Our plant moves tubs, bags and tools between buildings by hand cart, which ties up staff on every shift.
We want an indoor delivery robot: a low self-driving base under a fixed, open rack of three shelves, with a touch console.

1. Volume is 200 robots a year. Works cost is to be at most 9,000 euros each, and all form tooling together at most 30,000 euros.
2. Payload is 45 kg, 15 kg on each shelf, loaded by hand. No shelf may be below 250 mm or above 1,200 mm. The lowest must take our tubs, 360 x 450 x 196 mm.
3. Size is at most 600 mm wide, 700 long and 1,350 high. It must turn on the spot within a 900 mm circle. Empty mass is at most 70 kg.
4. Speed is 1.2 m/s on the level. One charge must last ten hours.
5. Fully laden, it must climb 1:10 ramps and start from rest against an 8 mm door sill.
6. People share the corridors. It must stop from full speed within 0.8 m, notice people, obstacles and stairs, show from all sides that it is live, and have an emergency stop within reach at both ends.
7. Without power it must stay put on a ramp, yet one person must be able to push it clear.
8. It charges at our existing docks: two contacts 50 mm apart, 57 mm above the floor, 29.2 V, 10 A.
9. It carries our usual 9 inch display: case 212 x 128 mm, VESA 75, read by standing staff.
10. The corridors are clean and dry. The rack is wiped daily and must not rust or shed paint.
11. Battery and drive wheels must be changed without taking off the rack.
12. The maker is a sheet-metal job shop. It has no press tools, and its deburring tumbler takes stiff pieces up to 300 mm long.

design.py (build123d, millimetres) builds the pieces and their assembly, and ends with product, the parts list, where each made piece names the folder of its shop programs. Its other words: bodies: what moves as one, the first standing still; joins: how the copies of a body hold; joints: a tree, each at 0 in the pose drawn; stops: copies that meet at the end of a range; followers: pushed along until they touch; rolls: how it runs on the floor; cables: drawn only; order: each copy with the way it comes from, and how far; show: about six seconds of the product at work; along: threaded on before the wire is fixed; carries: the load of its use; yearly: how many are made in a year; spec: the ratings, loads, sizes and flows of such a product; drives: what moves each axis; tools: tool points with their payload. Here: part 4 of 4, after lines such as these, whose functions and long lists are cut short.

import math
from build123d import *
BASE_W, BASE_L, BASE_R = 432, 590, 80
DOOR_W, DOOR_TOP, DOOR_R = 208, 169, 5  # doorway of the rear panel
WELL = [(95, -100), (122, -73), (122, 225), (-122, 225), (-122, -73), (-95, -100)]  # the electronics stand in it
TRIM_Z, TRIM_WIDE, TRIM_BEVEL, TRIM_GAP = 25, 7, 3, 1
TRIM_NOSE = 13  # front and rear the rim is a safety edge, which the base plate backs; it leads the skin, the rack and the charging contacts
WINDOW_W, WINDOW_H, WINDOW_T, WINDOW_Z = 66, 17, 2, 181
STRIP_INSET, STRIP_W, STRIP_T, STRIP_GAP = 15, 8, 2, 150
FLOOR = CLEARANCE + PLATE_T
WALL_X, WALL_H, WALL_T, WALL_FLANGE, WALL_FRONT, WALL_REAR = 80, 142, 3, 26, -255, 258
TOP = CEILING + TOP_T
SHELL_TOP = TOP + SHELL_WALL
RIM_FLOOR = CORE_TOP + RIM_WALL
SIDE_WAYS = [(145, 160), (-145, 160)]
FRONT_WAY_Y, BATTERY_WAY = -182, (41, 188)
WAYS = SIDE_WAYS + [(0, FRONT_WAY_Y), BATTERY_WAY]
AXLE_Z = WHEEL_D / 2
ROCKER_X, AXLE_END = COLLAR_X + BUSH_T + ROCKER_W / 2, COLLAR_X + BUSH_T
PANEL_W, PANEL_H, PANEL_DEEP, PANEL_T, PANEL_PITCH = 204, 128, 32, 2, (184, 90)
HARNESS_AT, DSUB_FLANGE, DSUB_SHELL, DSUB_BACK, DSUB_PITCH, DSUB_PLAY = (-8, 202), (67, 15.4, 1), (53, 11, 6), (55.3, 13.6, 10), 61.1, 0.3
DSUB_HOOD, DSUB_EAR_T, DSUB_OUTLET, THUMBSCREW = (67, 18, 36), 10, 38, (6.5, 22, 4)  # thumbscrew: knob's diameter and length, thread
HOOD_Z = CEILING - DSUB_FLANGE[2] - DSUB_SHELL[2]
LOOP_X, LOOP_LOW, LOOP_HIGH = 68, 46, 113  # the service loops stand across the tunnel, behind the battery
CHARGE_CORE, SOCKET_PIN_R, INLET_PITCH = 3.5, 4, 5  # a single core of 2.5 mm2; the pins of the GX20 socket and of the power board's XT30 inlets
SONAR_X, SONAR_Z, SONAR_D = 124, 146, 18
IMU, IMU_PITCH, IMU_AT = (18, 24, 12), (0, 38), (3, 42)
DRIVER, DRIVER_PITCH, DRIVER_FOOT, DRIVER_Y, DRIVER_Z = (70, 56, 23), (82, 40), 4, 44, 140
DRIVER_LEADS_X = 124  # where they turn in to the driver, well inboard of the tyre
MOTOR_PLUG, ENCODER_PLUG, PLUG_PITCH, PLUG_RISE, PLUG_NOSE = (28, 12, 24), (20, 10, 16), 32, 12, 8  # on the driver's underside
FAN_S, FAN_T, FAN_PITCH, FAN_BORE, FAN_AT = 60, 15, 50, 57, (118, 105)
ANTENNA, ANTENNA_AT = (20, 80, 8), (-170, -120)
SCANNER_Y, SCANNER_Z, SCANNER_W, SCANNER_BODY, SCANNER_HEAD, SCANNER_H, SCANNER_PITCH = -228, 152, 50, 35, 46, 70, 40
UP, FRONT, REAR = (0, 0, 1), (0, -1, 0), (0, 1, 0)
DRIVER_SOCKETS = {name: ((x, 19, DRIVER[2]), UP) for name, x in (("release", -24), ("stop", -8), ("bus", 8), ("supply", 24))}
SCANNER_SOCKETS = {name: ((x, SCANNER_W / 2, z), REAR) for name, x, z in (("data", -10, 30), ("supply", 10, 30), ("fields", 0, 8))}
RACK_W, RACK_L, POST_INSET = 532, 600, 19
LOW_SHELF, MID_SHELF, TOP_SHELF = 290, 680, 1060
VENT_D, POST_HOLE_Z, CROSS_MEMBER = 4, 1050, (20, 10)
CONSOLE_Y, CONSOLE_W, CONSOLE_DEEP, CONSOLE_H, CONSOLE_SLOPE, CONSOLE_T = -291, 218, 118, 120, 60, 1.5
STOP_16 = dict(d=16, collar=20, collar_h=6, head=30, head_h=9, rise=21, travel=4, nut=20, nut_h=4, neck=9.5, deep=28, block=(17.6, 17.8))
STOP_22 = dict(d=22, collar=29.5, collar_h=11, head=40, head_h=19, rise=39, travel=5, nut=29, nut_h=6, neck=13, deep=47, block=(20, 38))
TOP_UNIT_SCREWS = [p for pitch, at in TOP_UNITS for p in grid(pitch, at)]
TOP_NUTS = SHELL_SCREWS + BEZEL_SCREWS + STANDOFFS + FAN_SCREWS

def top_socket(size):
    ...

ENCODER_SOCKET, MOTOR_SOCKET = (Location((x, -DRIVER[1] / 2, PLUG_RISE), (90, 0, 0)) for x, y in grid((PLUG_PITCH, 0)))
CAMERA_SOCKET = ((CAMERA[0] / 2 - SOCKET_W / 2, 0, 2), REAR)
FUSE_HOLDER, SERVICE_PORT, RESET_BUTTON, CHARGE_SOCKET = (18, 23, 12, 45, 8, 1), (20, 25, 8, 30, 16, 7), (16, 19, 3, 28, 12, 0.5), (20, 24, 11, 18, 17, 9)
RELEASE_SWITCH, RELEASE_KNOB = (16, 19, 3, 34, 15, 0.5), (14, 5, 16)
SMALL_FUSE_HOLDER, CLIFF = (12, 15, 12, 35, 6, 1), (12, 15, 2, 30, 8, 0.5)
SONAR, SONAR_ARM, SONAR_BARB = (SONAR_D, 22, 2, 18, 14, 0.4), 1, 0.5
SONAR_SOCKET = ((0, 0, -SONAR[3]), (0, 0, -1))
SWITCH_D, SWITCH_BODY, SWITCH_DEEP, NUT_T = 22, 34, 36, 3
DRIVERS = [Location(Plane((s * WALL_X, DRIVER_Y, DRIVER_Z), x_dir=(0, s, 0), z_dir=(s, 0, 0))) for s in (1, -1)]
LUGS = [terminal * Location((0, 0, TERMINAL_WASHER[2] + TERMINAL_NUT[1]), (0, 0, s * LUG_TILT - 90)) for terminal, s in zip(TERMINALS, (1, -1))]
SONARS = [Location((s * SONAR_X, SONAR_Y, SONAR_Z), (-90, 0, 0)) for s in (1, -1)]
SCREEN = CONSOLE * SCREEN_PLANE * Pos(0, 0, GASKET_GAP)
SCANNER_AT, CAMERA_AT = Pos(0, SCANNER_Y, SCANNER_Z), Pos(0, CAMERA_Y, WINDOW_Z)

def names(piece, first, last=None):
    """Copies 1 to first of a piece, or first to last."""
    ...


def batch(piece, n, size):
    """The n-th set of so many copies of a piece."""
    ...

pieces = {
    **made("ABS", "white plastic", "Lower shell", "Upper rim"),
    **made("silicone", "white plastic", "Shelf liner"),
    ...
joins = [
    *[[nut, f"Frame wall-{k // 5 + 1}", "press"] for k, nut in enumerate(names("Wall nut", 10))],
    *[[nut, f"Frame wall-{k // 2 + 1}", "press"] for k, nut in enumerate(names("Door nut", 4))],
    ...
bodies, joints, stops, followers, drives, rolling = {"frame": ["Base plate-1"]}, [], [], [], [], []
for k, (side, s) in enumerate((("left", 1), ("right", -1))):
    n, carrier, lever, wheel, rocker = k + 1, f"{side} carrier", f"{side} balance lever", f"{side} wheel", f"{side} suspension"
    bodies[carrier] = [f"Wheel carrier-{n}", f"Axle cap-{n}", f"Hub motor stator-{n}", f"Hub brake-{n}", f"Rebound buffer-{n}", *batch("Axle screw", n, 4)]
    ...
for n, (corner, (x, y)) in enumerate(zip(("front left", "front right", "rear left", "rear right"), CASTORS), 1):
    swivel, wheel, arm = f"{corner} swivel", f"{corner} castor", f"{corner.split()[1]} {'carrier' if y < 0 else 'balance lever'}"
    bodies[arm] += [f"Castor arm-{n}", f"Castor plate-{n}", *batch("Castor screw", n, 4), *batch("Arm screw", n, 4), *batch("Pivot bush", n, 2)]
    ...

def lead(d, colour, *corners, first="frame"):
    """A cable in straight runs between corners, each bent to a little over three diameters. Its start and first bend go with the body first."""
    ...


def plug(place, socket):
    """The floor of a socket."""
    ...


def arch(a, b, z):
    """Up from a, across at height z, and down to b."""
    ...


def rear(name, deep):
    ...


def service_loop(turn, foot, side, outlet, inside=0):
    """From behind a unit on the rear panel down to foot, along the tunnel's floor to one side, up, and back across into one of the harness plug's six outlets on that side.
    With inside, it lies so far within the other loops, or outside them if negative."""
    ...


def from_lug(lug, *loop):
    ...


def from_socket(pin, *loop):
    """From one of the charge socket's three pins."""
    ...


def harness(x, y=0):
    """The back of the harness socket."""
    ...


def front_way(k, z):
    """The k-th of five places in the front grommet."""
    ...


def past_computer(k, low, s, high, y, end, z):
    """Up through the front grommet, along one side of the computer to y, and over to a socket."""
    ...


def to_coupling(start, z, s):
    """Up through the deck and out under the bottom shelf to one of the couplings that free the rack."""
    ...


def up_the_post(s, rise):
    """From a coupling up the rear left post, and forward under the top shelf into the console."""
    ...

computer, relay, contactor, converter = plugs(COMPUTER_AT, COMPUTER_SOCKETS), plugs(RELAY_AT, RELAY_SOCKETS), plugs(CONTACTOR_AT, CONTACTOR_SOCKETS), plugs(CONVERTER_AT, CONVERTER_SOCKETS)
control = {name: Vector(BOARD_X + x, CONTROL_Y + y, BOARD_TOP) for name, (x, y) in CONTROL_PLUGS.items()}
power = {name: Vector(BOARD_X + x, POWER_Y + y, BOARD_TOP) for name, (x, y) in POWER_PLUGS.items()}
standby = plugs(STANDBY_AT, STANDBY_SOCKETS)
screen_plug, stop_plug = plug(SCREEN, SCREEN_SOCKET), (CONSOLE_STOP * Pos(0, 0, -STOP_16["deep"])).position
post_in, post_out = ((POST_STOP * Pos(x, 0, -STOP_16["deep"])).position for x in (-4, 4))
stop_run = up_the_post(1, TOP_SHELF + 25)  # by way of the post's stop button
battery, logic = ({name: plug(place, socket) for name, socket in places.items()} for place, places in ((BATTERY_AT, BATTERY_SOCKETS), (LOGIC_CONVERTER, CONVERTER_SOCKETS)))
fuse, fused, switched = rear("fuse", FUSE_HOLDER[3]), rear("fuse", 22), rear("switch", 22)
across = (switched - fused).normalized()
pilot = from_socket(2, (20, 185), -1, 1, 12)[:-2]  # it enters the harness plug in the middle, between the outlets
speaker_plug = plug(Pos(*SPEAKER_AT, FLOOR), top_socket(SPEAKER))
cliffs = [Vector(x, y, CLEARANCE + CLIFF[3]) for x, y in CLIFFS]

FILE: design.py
# Rails. All three fuses are changed from outside. The rear panel is joined to the rest by the harness plug and the battery's plus lead alone.
#   Harness: 7 power cores (main, logic, charge, 2 dock, 2 socket) and 17 signal cores (4 stop, 4 sensor, 4 Ethernet, 2 reset, 2 release, 1 pilot).
#   25.6 V main, 40 A fuse: battery (60 A, 100 A for 10 s) > fuse > main switch. Minus goes straight to the power board; it is common and never switched.
#   25.6 V drives: main switch > contactor > power board > both servo drivers (15 A each, 30 A peak) > hub motors. Each motor has two fixed leads with latching plugs:
#     three phases, and eleven cores for Halls, encoder and brake.
#     From the battery the two draw 11 A at rated torque and full speed and 36 A at peak torque; the other rails add 4 A.
#   25.6 V logic, 8 A fuse: main switch > power board > both converters.
#   29.2 V charge, 10 A: dock contacts or charge socket > ideal diodes on the power board > 15 A fuse > between main fuse and main switch.
#     So the battery charges with the key off, and the rest stays dead.
#   24 V, 3 A, regulated: logic converter > safety relay, which feeds contactor coil (0.2 A) and brakes (0.4 A each to open, 0.15 to hold),
#     control board, which switches light strip (0.4 A) and fan (0.1 A), and the standby battery's charger (0.1 A).
#   25 V standby, 2 A fuse: standby battery > release switch > each driver's release input, which reaches the brake's coil behind the brake output and needs no other supply.
#     The switch stays set, and holds the brakes open for an hour with the key off, a fuse blown or the main battery flat or out; about 20 N then pushes the robot.
#   12 V, 5 A: converter > computer, which feeds scanner, camera, speaker and, by PoE, the touch screen.
#   5 V, 0.6 A: control board > four cliff sensors, inertial sensor and three ultrasonic sensors. The last four and the battery's charge counter
#     are on its RS-485 bus, the drivers on its CAN bus. It senses both charging inlets and the socket's pilot pin, and doesn't drive while a charger is plugged in.
#   Stop: all three buttons (the post's in series with the console's), the release switch, both safety edges and the scanner's stop field, two channels each, and the reset button > safety relay. Its instant contacts
#     make the drivers brake at 1.3 m/s2 (0.55 m from 1.2 m/s). One second later, with no program between, it opens both torque-off channels of each driver,
#     the brakes' supply and the contactor, whose mirror contact it checks before each restart. Buttons, release switch and edges latch until the reset button is pressed.
#     The scanner doesn't: the relay closes again 2 s after its field is free. The computer picks that field by speed, from 0.85 m ahead down to the robot's outline at a creep.
#   Brakes: each coil is fed through the relay and its driver's brake output, so a stop, a blown fuse or a driver's fault closes it. The two give 194 N,
#     1.65 times what 108 kg pulls on 1:9. Alone they stop it in 0.4 m from 1.2 m/s on the level, and in 0.18 m from 0.5 m/s down 1:9.
#   Speeds: 1.2 m/s only forward on the level, while the stop field is free and the depth camera sees floor 0.8 m ahead of the castors. The control board holds
#     0.5 m/s where the inertial sensor reads over 2 degrees; 0.35 m/s blind or near mapped stairs, from which a cliff sensor stops it in 53 of its 97 mm;
#     and 0.08 m/s in reverse, at the rear corners in turning on the spot, and for the last 0.1 m toward the dock or anything else that it sees. From that a safety edge stops it in 6 mm; it leads the rack by 8 and the base plate by 15.
# The heavy leads of battery, fuses, main switch, contactor, dock contacts and charge socket are single cores all the way, as is the socket's pilot; all others carry their return in the same sheath.
# The small plugs and the cable ties are not drawn
# With the rear panel laid face down behind the robot, each of its leads still has over 50 mm of slack.
plus, minus, data = (battery[name] for name in ("plus", "minus", "data"))
stop_block, edges = rear("stop", STOP_22["deep"]), [Vector(x, s * (BASE_L / 2 - TRIM_WIDE), FLOOR + 3) for x, s in ((44, -1), (DOOR_W / 2 + 6, 1))]
cables = [
    lead(5, "red", plus, plus + (0, 17, 0), *arch((-LOOP_X, plus.Y + 17, plus.Z), (fuse.X, plus.Y + 17, fuse.Z), LOOP_LOW), fuse),
    lead(5, "black", minus, *arch((BATTERY_WAY[0] + 3, BATTERY_WAY[1], minus.Z), power["drives"] - (3.6, 0, 0), 242)),
    lead(3, "grey", data, *arch((BATTERY_WAY[0] - 4, BATTERY_WAY[1] - 3, data.Z), control["panel"] + (2, 0, 0), 239)),
    lead(5, "red", fused + across * FUSE_HOLDER[0] / 2, switched - across * SWITCH_BODY / 2),
    lead(3.5, "red", *arch(fused - (0, 0, FUSE_HOLDER[0] / 2), rear("charge fuse", 22) + (0, 0, SMALL_FUSE_HOLDER[0] / 2), 76)),
    lead(3, "red", switched + (SWITCH_BODY / 2, 0, 0), (WALL_X - 7, switched.Y, switched.Z), (WALL_X - 7, switched.Y, 78), rear("logic fuse", 22) + (0, 0, SMALL_FUSE_HOLDER[0] / 2)),
    lead(3, "yellow", *arch(rear("release", 28) + (0, 0, RELEASE_SWITCH[0] / 2), rear("stop", 28) + (STOP_22["block"][0] / 2, 0, 0), stop_block.Z - 16)[:3]),
    *[lead(d, colour, rear(name, deep), *service_loop(rear(name, deep + 3.5 * d), *loop)) for d, colour, name, deep, *loop in (
        (5, "red", "switch", PANEL_T + SWITCH_DEEP, (30, 190), -1, 0), (4, "yellow", "stop", STOP_22["deep"], (-50, 196), 1, 1), (3, "grey", "sonar", SONAR[3], (40, 190), 1, 2),
        (4.5, "blue", "port", SERVICE_PORT[3], (15, 204), 1, 4), (3, "yellow", "reset", RESET_BUTTON[3], (-10, 204), -1, 2), (3, "yellow", "release", RELEASE_SWITCH[3], (20, 200), -1, 5),
        (3, "red", "logic fuse", SMALL_FUSE_HOLDER[3], (10, 182), 1, 0), (3.5, "red", "charge fuse", SMALL_FUSE_HOLDER[3], (45, 208), 1, 3))],
    lead(CHARGE_CORE, "red", *from_lug(LUGS[0], (45, 212), 1, 5)),
    lead(CHARGE_CORE, "black", *from_lug(LUGS[1], (-15, 212), -1, 4)),
    lead(CHARGE_CORE, "red", *from_socket(0, (25, 184), -1, 1)),
    lead(CHARGE_CORE, "black", *from_socket(1, (40, 181), -1, 3, -3)),
    lead(2, "grey", *pilot, (*HARNESS_AT, pilot[-1][2]), (*HARNESS_AT, HOOD_Z - DSUB_HOOD[2])),
    lead(5, "red", *arch(harness(22), contactor["in"], 234)),
    lead(5, "red", *arch(contactor["out"], power["drives"] + (3.6, 0, 0), 234)),
    *[lead(CHARGE_CORE, colour, *arch(harness(x, -s * INLET_PITCH / 2), power[name] + (s * INLET_PITCH / 2, 0, 0), 214 - 2 * s))
      for name, x in (("dock", -20), ("socket", -25)) for colour, s in (("red", 1), ("black", -1))],
    *[lead(4.5, "black", *arch(harness(x), power[name], z)) for name, x, z in (("charge", -10, 224), ("logic", -15, 230))],
    lead(4, "red", *arch(power["converter"], converter["in"], 246)),
    lead(4, "red", *arch(converter["out"], computer["supply"], 240)),
    lead(4, "red", *arch(power["logic converter"], logic["in"], 216)),
    lead(3, "red", *arch(logic["out"], relay["supply"], 238)),
    lead(3, "red", *arch(logic["second out"], control["supply"], 221)),
    lead(3, "red", *arch(logic["third out"], standby["charge"], 264)),
    lead(3, "grey", *arch(power["charger"], control["charger"], 227)),
    *[lead(3, "yellow", *arch(relay[name], contactor[name], 230)) for name in ("coil", "mirror")],
    lead(3, "yellow", *arch(relay["board"], control["relay"], 230)),
    *[lead(d, "yellow", *arch(harness(x), end, z)) for d, end, x, z in ((4, relay["rear stop"], 11, 262), (3, relay["reset"], 6, 258), (3, standby["switch"], 16, 250))],
    lead(4.5, "yellow", *to_coupling(relay["console stop"], 249, 1)),
    lead(4.5, "blue", *to_coupling(computer["screen"], 244, -1)),
    lead(4.5, "yellow", *stop_run[:4], (stop_run[3][0], post_in.Y - 13, POST_HOLE_Z), post_in - (0, 19, 0), post_in),
    lead(4.5, "yellow", post_out, (post_out.X, stop_run[5][1], post_out.Z), *stop_run[5:], stop_plug - (0, 0, 45), stop_plug),
    lead(4.5, "blue", *up_the_post(-1, screen_plug.Z - 17), screen_plug),
    lead(4.5, "blue", *arch(harness(1), computer["port"], 250)),
    lead(3.5, "grey", *arch(harness(-3), control["panel"], 244)),
    lead(3, "grey", *arch(computer["board"], control["computer"], 232)),
    lead(3, "grey", *arch(plug(Pos(*IMU_AT, TOP), top_socket(IMU)), control["imu"], 208)),
    lead(3, "red", (STRIP_INSET + STRIP_W - BASE_W / 2, control["light"].Y, SHELL_TOP + 2), *arch((WELL[3][0] + 9, control["light"].Y, SHELL_TOP + 2), control["light"], 214)),
    lead(2, "red", (FAN_AT[0] - FAN_S / 2, FAN_AT[1] - 15, TOP + 5), *arch((FAN_AT[0] - FAN_S / 2 - 14, FAN_AT[1] - 15, TOP + 5), control["fan"], 206)),
    lead(2, "black", *arch((*ANTENNA_AT, RIM_FLOOR + ANTENNA[2]), computer["antenna"], 236)),
    lead(4.5, "blue", plug(SCANNER_AT, SCANNER_SOCKETS["data"]), computer["scanner data"]),
    lead(4, "red", plug(SCANNER_AT, SCANNER_SOCKETS["supply"]), computer["scanner supply"]),
    lead(4, "black", plug(CAMERA_AT, CAMERA_SOCKET), (CAMERA_SOCKET[0][0], FRONT_WAY_Y - 18, WINDOW_Z + 2), (18, FRONT_WAY_Y + 6, WINDOW_Z + 2), computer["camera"] - (0, 25, 0), computer["camera"]),
    lead(3, "grey", speaker_plug, (0, speaker_plug.Y, 85), front_way(0, 105), front_way(0, computer["speaker"].Z), computer["speaker"]),
    lead(3, "yellow", plug(SCANNER_AT, SCANNER_SOCKETS["fields"]), *past_computer(2, SCANNER_Z + SCANNER_SOCKETS["fields"][0][2], 1, TOP + 27, -2, relay["scanner"], 234)),
    lead(3, "yellow", edges[0], edges[0] + (0, 14, 0), edges[0] + (0, 14, 100), *past_computer(3, edges[0].Z + 100, 1, TOP + 19, 5, relay["front edge"], 229)),
    lead(3, "yellow", edges[1], edges[1] - (0, 16, 0), edges[1] + (0, -16, 106), edges[1] + (0, -70, 106),
         *arch((SIDE_WAYS[0][0] - 5.3, SIDE_WAYS[0][1] - 1.6, edges[1].Z + 106), relay["rear edge"], 244)),
]
for k, (side, s, high) in enumerate((("left", 1, (256, 222, 233, 243, 226, 247)), ("right", -1, (252, 226, 236, 241, 218, 246)))):
    way = lambda dx, dy, z: (SIDE_WAYS[k][0] + s * dx, SIDE_WAYS[k][1] + dy, z)
    driver = {name: plug(DRIVERS[k], socket) for name, socket in DRIVER_SOCKETS.items()}
    sonar, front, back = plug(SONARS[k], SONAR_SOCKET), cliffs[k], cliffs[k + 2]
    # The motor's leads hang in a slack loop between carrier and wall
    for d, colour, socket, size, beside, x, y, low in ((6, "black", MOTOR_SOCKET, MOTOR_PLUG, 2.3, 86, -66, 44), (4.5, "grey", ENCODER_SOCKET, ENCODER_PLUG, -3.1, 98, -58, 50)):
        start, end = Vector(s * AXLE_END, 0, AXLE_Z + beside), (DRIVERS[k] * socket * Pos(0, 0, size[2])).position
        cables.append(lead(d, colour, start, start - (s * 20, 0, 0), (s * x, y, start.Z), (s * x, y, low), (s * x, end.Y, low), end, first=f"{side} carrier"))
    # The driver's other leads pass over the balance lever, the foremost furthest out
    for d, colour, name, start, at, rise, z in ((7, "orange", "supply", power, (3.7, 0, 146), 0, high[0]), (4, "violet", "bus", control, (-1.6, 4.6, 152), 6, high[1]),
                                                (4, "yellow", "stop", relay, (-1.6, -4.6, 159), 6, high[3]), (3, "red", "release", standby, (2.2, -5.4, 163), 6, high[5])):
        end = driver[name]
        x = max(DRIVER_LEADS_X - (end.Y - DRIVER_Y) / 3, abs(end.X) + 3.5 * d)
        cables.append(lead(d, colour, *arch(start[f"{side} driver"], way(*at), z), (s * x, end.Y, end.Z + rise), end))
    cables += [
        lead(3, "grey", sonar, sonar - (0, 20, 0), *arch(way(-5.3, 1.6, SONAR_Z), control[f"sonar {2 - k}"], high[2])),
        lead(3, "green", back, back + (0, 0, 96), *arch(way(-1.8, 0, back.Z + 96), control["rear cliff"] + (2 * s, 0, 0), high[4])),
        lead(3, "green", front, front + (0, 0, 70), (s * 50, front.Y, front.Z + 70), *past_computer(-s, front.Z + 70, s, TOP + 14, 12, control["front cliff"] + (2 * s, 0, 0), 214)),
    ]


def put(copies, way=UP, travel=40):
    return {"put": [copies] if isinstance(copies, str) else copies, "from": list(way), "travel": travel}


def group(name, first, *steps):
    return {"group": name, "steps": [{"put": [first] if isinstance(first, str) else first}, *steps]}


def stop_steps(piece, out, n=1):
    back = [-v for v in out]
    return [put([f"{piece} body-{n}", f"{piece} head-{n}"], out), put(f"{piece} nut-{n}", back, 20), put(f"{piece} contacts-{n}", back, 15)]


# In service the drive wheels and castors come out from below. For the battery: lay the rear panel down, undo the harness plug's thumbscrews, pull it and the battery's plugs,
# take the stop plate off with a straight driver, and draw the battery out by its handle. Boards and cased units lie under the deck; the rack lifts off it after four bolts and two couplings.
DOWN, SCREEN_OUT, SCREEN_IN = (0, 0, -1), tuple(Plane(SCREEN).z_dir), tuple(-Plane(SCREEN).z_dir)
order = [{"put": ["Base plate-1"]}, put(names("Cliff sensor", 4), DOWN), put(names("Cliff sensor nut", 4)),
         put("Bottom rim-1", FRONT, 90), put("Bottom rim-2", REAR, 90), put("Side trim-1", (1, 0, 0), 10), put("Side trim-2", (-1, 0, 0), 10)]
for n, s in ((1, 1), (2, -1)):
    order += [group(f"wall {n}", f"Frame wall-{n}", put(batch("Wall nut", n, 5), DOWN, 10), put(batch("Door nut", n, 2), FRONT, 10),
                    put([f"Battery side pad-{n}", *batch("Post nut", n, 2), *batch("Post nut", n + 2, 2)], (-s, 0, 0)),
                    put(f"Servo driver-{n}", (s, 0, 0)), put(batch("Driver screw", n, 4), (s, 0, 0), 50)),
              put(f"@wall {n}", UP, 160)]
order += [put("Battery tray-1", REAR, 560), put(names("Wall screw", 10), DOWN, 20)]
for n, (s, bar, arm_side, buffers) in enumerate([(s, *rocker) for rocker in (("Wheel carrier", UP, {"Rebound buffer": DOWN}), ("Balance lever", DOWN, {"Lever pad": DOWN, "Bump buffer": UP}))
                                                 for s in (1, -1)], 1):
    side, outside = 2 - n % 2, (s, 0, 0)
    order += [group(f"pivot {n}", f"Pivot post-{n}", put(f"Pivot pin-{n}", outside)),
              put(f"@pivot {n}", UP, 160), put(batch("Foot screw", n, 2), DOWN, 25), put(batch("Post screw", n, 2), outside),
              group(f"rocker {n}", f"{bar}-{side}", put(f"Pivot bush-{2 * n - 1}", (-s, 0, 0), 20), put(f"Pivot bush-{2 * n}", outside, 20),
                    *[put(f"{piece}-{side}", way, 20) for piece, way in buffers.items()], put(f"Castor arm-{n}", arm_side), put(batch("Arm screw", n, 4), arm_side)),
              {"put": [f"@rocker {n}"], "path": [[40 * s, 0, 0], [0, 0, 150]]}, put(f"Pivot shim-{n}", outside, 10), put(f"Pivot circlip-{n}", outside, 10),
              put([f"Castor plate-{n}", f"Castor fork-{n}", f"Castor wheel-{n}"], DOWN, 110), put(batch("Castor screw", n, 4), DOWN, 120)]
order += [
    put("Speaker-1", UP, 160), put(names("Floor unit screw", 2), UP, 160), put("Battery mat-1", REAR, 460),
    group("front clamp", "Battery clamp-1", put("Battery pad-1", REAR, 10), put("Battery top pad-1", DOWN, 10)), put("@front clamp", UP, 160), put(names("Clamp screw", 2), UP, 160),
    group("sensors", "Sensor cradle-1", put(names("Cradle nut", 4), DOWN, 10), put("Depth camera-1", FRONT), put(names("Camera screw", 2), REAR, 20),
          put("Laser scanner-1", UP, 50), put(names("Scanner screw", 4), DOWN, 20)),
    group("top", "Top plate-1", put(names("Top nut", len(TOP_NUTS)), DOWN, 10), put(names("Grommet", len(WAYS)), UP, 15), put(names("Deck pillar", 6)), put(names("Pillar screw", 6), DOWN, 25),
          put(["Battery keeper-1", "Harness socket-1"], DOWN), put(names("Keeper screw", 2)), put([*names("Jack post", 2), "Battery top pad-2"], DOWN),
          put("@sensors", DOWN, 60), put(names("Cradle screw", 4))),
    put("@top", UP, 60), put(names("Top screw", 10), UP, 110),
    *[put([*(f"{piece}-{n}" for piece in ("Hub motor stator", "Hub motor rotor", "Hub brake", "Tyre")), *batch("Hub brake disc", n, 2), *batch("Hub bearing", n, 2)], DOWN, 150) for n in (1, 2)],
    put(names("Axle cap", 2), DOWN, 60), put(names("Axle screw", 8), DOWN, 70), put(names("Hub motor plug", 2) + names("Encoder plug", 2), DOWN, 100),
    put(["Computer-1", "Safety relay-1", "Contactor-1", "Converter-1", "Logic converter-1", "Inertial sensor-1", "Standby battery-1", "Fan-1"], UP, 110),
    put(names("Unit screw", len(TOP_UNIT_SCREWS)) + names("Fan screw", 4), UP, 110),
    put(names("Board standoff", 8), UP, 110), put(["Control board-1", "Power board-1"], UP, 100), put(names("Board screw", 8), UP, 100),
    put("Battery-1", REAR, 480), group("stop plate", "Battery stop plate-1", put("Battery pad-2", FRONT, 10)), {"put": ["@stop plate"], "path": [[0, 15, 0], [0, 0, -5], [0, 145, 0]]},
    put(names("Stop plate screw", 2), REAR, 160),
    {"put": ["Harness plug-1"], "path": [[0, 0, -8], [0, 120, 0]]}, {"put": names("Harness thumbscrew", 2), "path": [[0, 0, -16], [0, 120, 0]]},
    group("contacts", "Contact block-1", put(names("Charging contact", 2), REAR, 60), put(names("Terminal washer", 2), FRONT, 20), put(names("Terminal nut", 2), FRONT, 20)),
    group("door", "Rear panel-1", put("@contacts", REAR), put(names("Contact block screw", 2), FRONT, 20),
          *[put([f"Ring lug-{n}", f"Lug sleeve-{n}"], FRONT, 20) for n in (1, 2)], put(names("Terminal spring washer", 2), FRONT, 20), put(names("Terminal nut", 3, 4), FRONT, 20),
          put(["Fuse holder-1", "Logic fuse holder-1", "Charge fuse holder-1", "Reset button-1", "Brake release switch-1", "Service port-1", "Charge socket-1", "Rear ultrasonic sensor-1"], REAR, 80),
          put(["Fuse holder nut-1", *names("Small fuse holder nut", 2), "Reset button nut-1", "Release switch nut-1", "Sensor nut-1", *names("Socket nut", 2)], FRONT, 60),
          put("Main switch-1", FRONT), put("Main switch nut-1", REAR), *stop_steps("Rear stop button", REAR)),
    put("@door", REAR, 90), put(names("Panel screw", 4), REAR, 50),
    group("shell", "Lower shell-1", put(names("Ultrasonic sensor", 2), REAR, 30)), put("@shell", UP, 250), put(names("Shell screw", 6)), put("LED light strip-1", UP, 100),
    group("bezel", "Camera bezel-1", put("Camera window-1", FRONT, 10)), put("@bezel", FRONT, 60), put(names("Bezel screw", 2)),
    put(names("Cover standoff", 6), UP, 110), put("Light diffuser-1", UP, 100),
    group("hood", "Upper rim-1", put("Antenna-1"), put("Upper cover-1", UP, 30)), put("@hood", UP, 80), put(names("Cover screw", 6), UP, 80),
    group("deck", "Deck-1", put(names("Deck nut", 4), DOWN, 10), put(names("Dowel", 2) + ["Deck grommet-1"], UP, 15)), put("@deck"), put(names("Pillar screw", 7, 12)),
    group("top tier", "Top shelf-1", put(["Shelf stiffener-2", *names("Edge angle", 3, 4), *names("Shelf corner", 5, 8)], DOWN)),
    group("rack", "Middle shelf-1", put(["Shelf stiffener-1", *names("Edge angle", 2), *names("Shelf corner", 4)], DOWN), put(names("Post", 4), UP, 410), put(names("Cross member", 2), DOWN, 410),
          put(names("Side rail", 3, 4), DOWN, 290), put(names("Side rail", 2), DOWN, 160), put(names("Side rail", 5, 6), UP, 280), put(names("Side rail", 7, 8), UP, 150),
          put(names("Cross member", 3, 4), UP, 20), put("Button bracket-1", (-1, 0, 0)), put("@top tier"), put("Bottom shelf-1", DOWN), put(names("Rack bearer", 2), DOWN),
          put("Shelf grommet-1", UP, 15), put("Post grommet-1", FRONT, 10), put(["Foot grommet-1", "Coupling clip-1", *names("Cable clip", 3)], DOWN, 20),
          *stop_steps("Small stop button", REAR, 2)),
    put("@rack"), put(names("Rack bolt", 4)), put(["Stop coupling-1", "Screen coupling-1"], DOWN), put("Shelf liner-1", FRONT, 620),
    *[group(f"{side} cheek", f"Console {side} side-1", put(names("Console nut", k, k + 1), UP, 8), put(names("Console nut", k + 4, k + 5), FRONT, 8)) for side, k in (("left", 1), ("right", 3))],
    group("console", "Console face-1", put("@left cheek", (1, 0, 0)), put("@right cheek", (-1, 0, 0)), put("Screen gasket-1", SCREEN_OUT, 10),
          put(["Touch screen case-1", "Touch screen border-1", "Touch screen display-1"], SCREEN_OUT),
          put("Screen clamp-1", SCREEN_IN, 130), put(names("Screen screw", 4), SCREEN_IN, 20), *stop_steps("Small stop button", UP)),
    put("@console"), put(names("Console screw", 4), DOWN, 20), put("Console back-1", REAR), put(names("Console screw", 5, 8), REAR, 20),
    put(["Tub-1", "Slab-1"], FRONT, 620), put("Bag-1", FRONT, 560), put(["Laptop-1", "Laptop display-1"]), put("Mouse-1"),
]

SHELVES = (("Bottom shelf-1", LOW_SHELF), ("Middle shelf-1", MID_SHELF), ("Top shelf-1", TOP_SHELF))
SWIVELS = [joint["name"] for joint in joints if joint["name"].endswith("swivel")]
product = {
    "name": "Indoor delivery robot with shelf rack",
    "yearly": 200,
    "pieces": pieces, "bodies": bodies, "joins": joins, "joints": joints, "stops": stops, "followers": followers, "drives": drives, "cables": cables, "order": order,
    "rolls": {"along": list(FRONT), "wheels": rolling},
    "tools": [{"on": on, "at": [0, 0, z], "payload_kg": 15} for on, z in SHELVES],
    "carries": [{"on": [on], "newtons": 150} for on, z in SHELVES],
    "show": [{"light": True, "seconds": 0.5},
             {"move": {"roll": 700}, "seconds": 2},
             {"move": dict.fromkeys(SWIVELS, 180), "seconds": 1},
             {"move": {"roll": 0}, "seconds": 2}],
    "spec": {"grams": 63000, "size": [RACK_W, BASE_L + 2 * TRIM_NOSE, TOP_SHELF + CONSOLE_H + STOP_16["rise"]], "volts": 25.6, "watts": 75, "run_hours": 10},
}
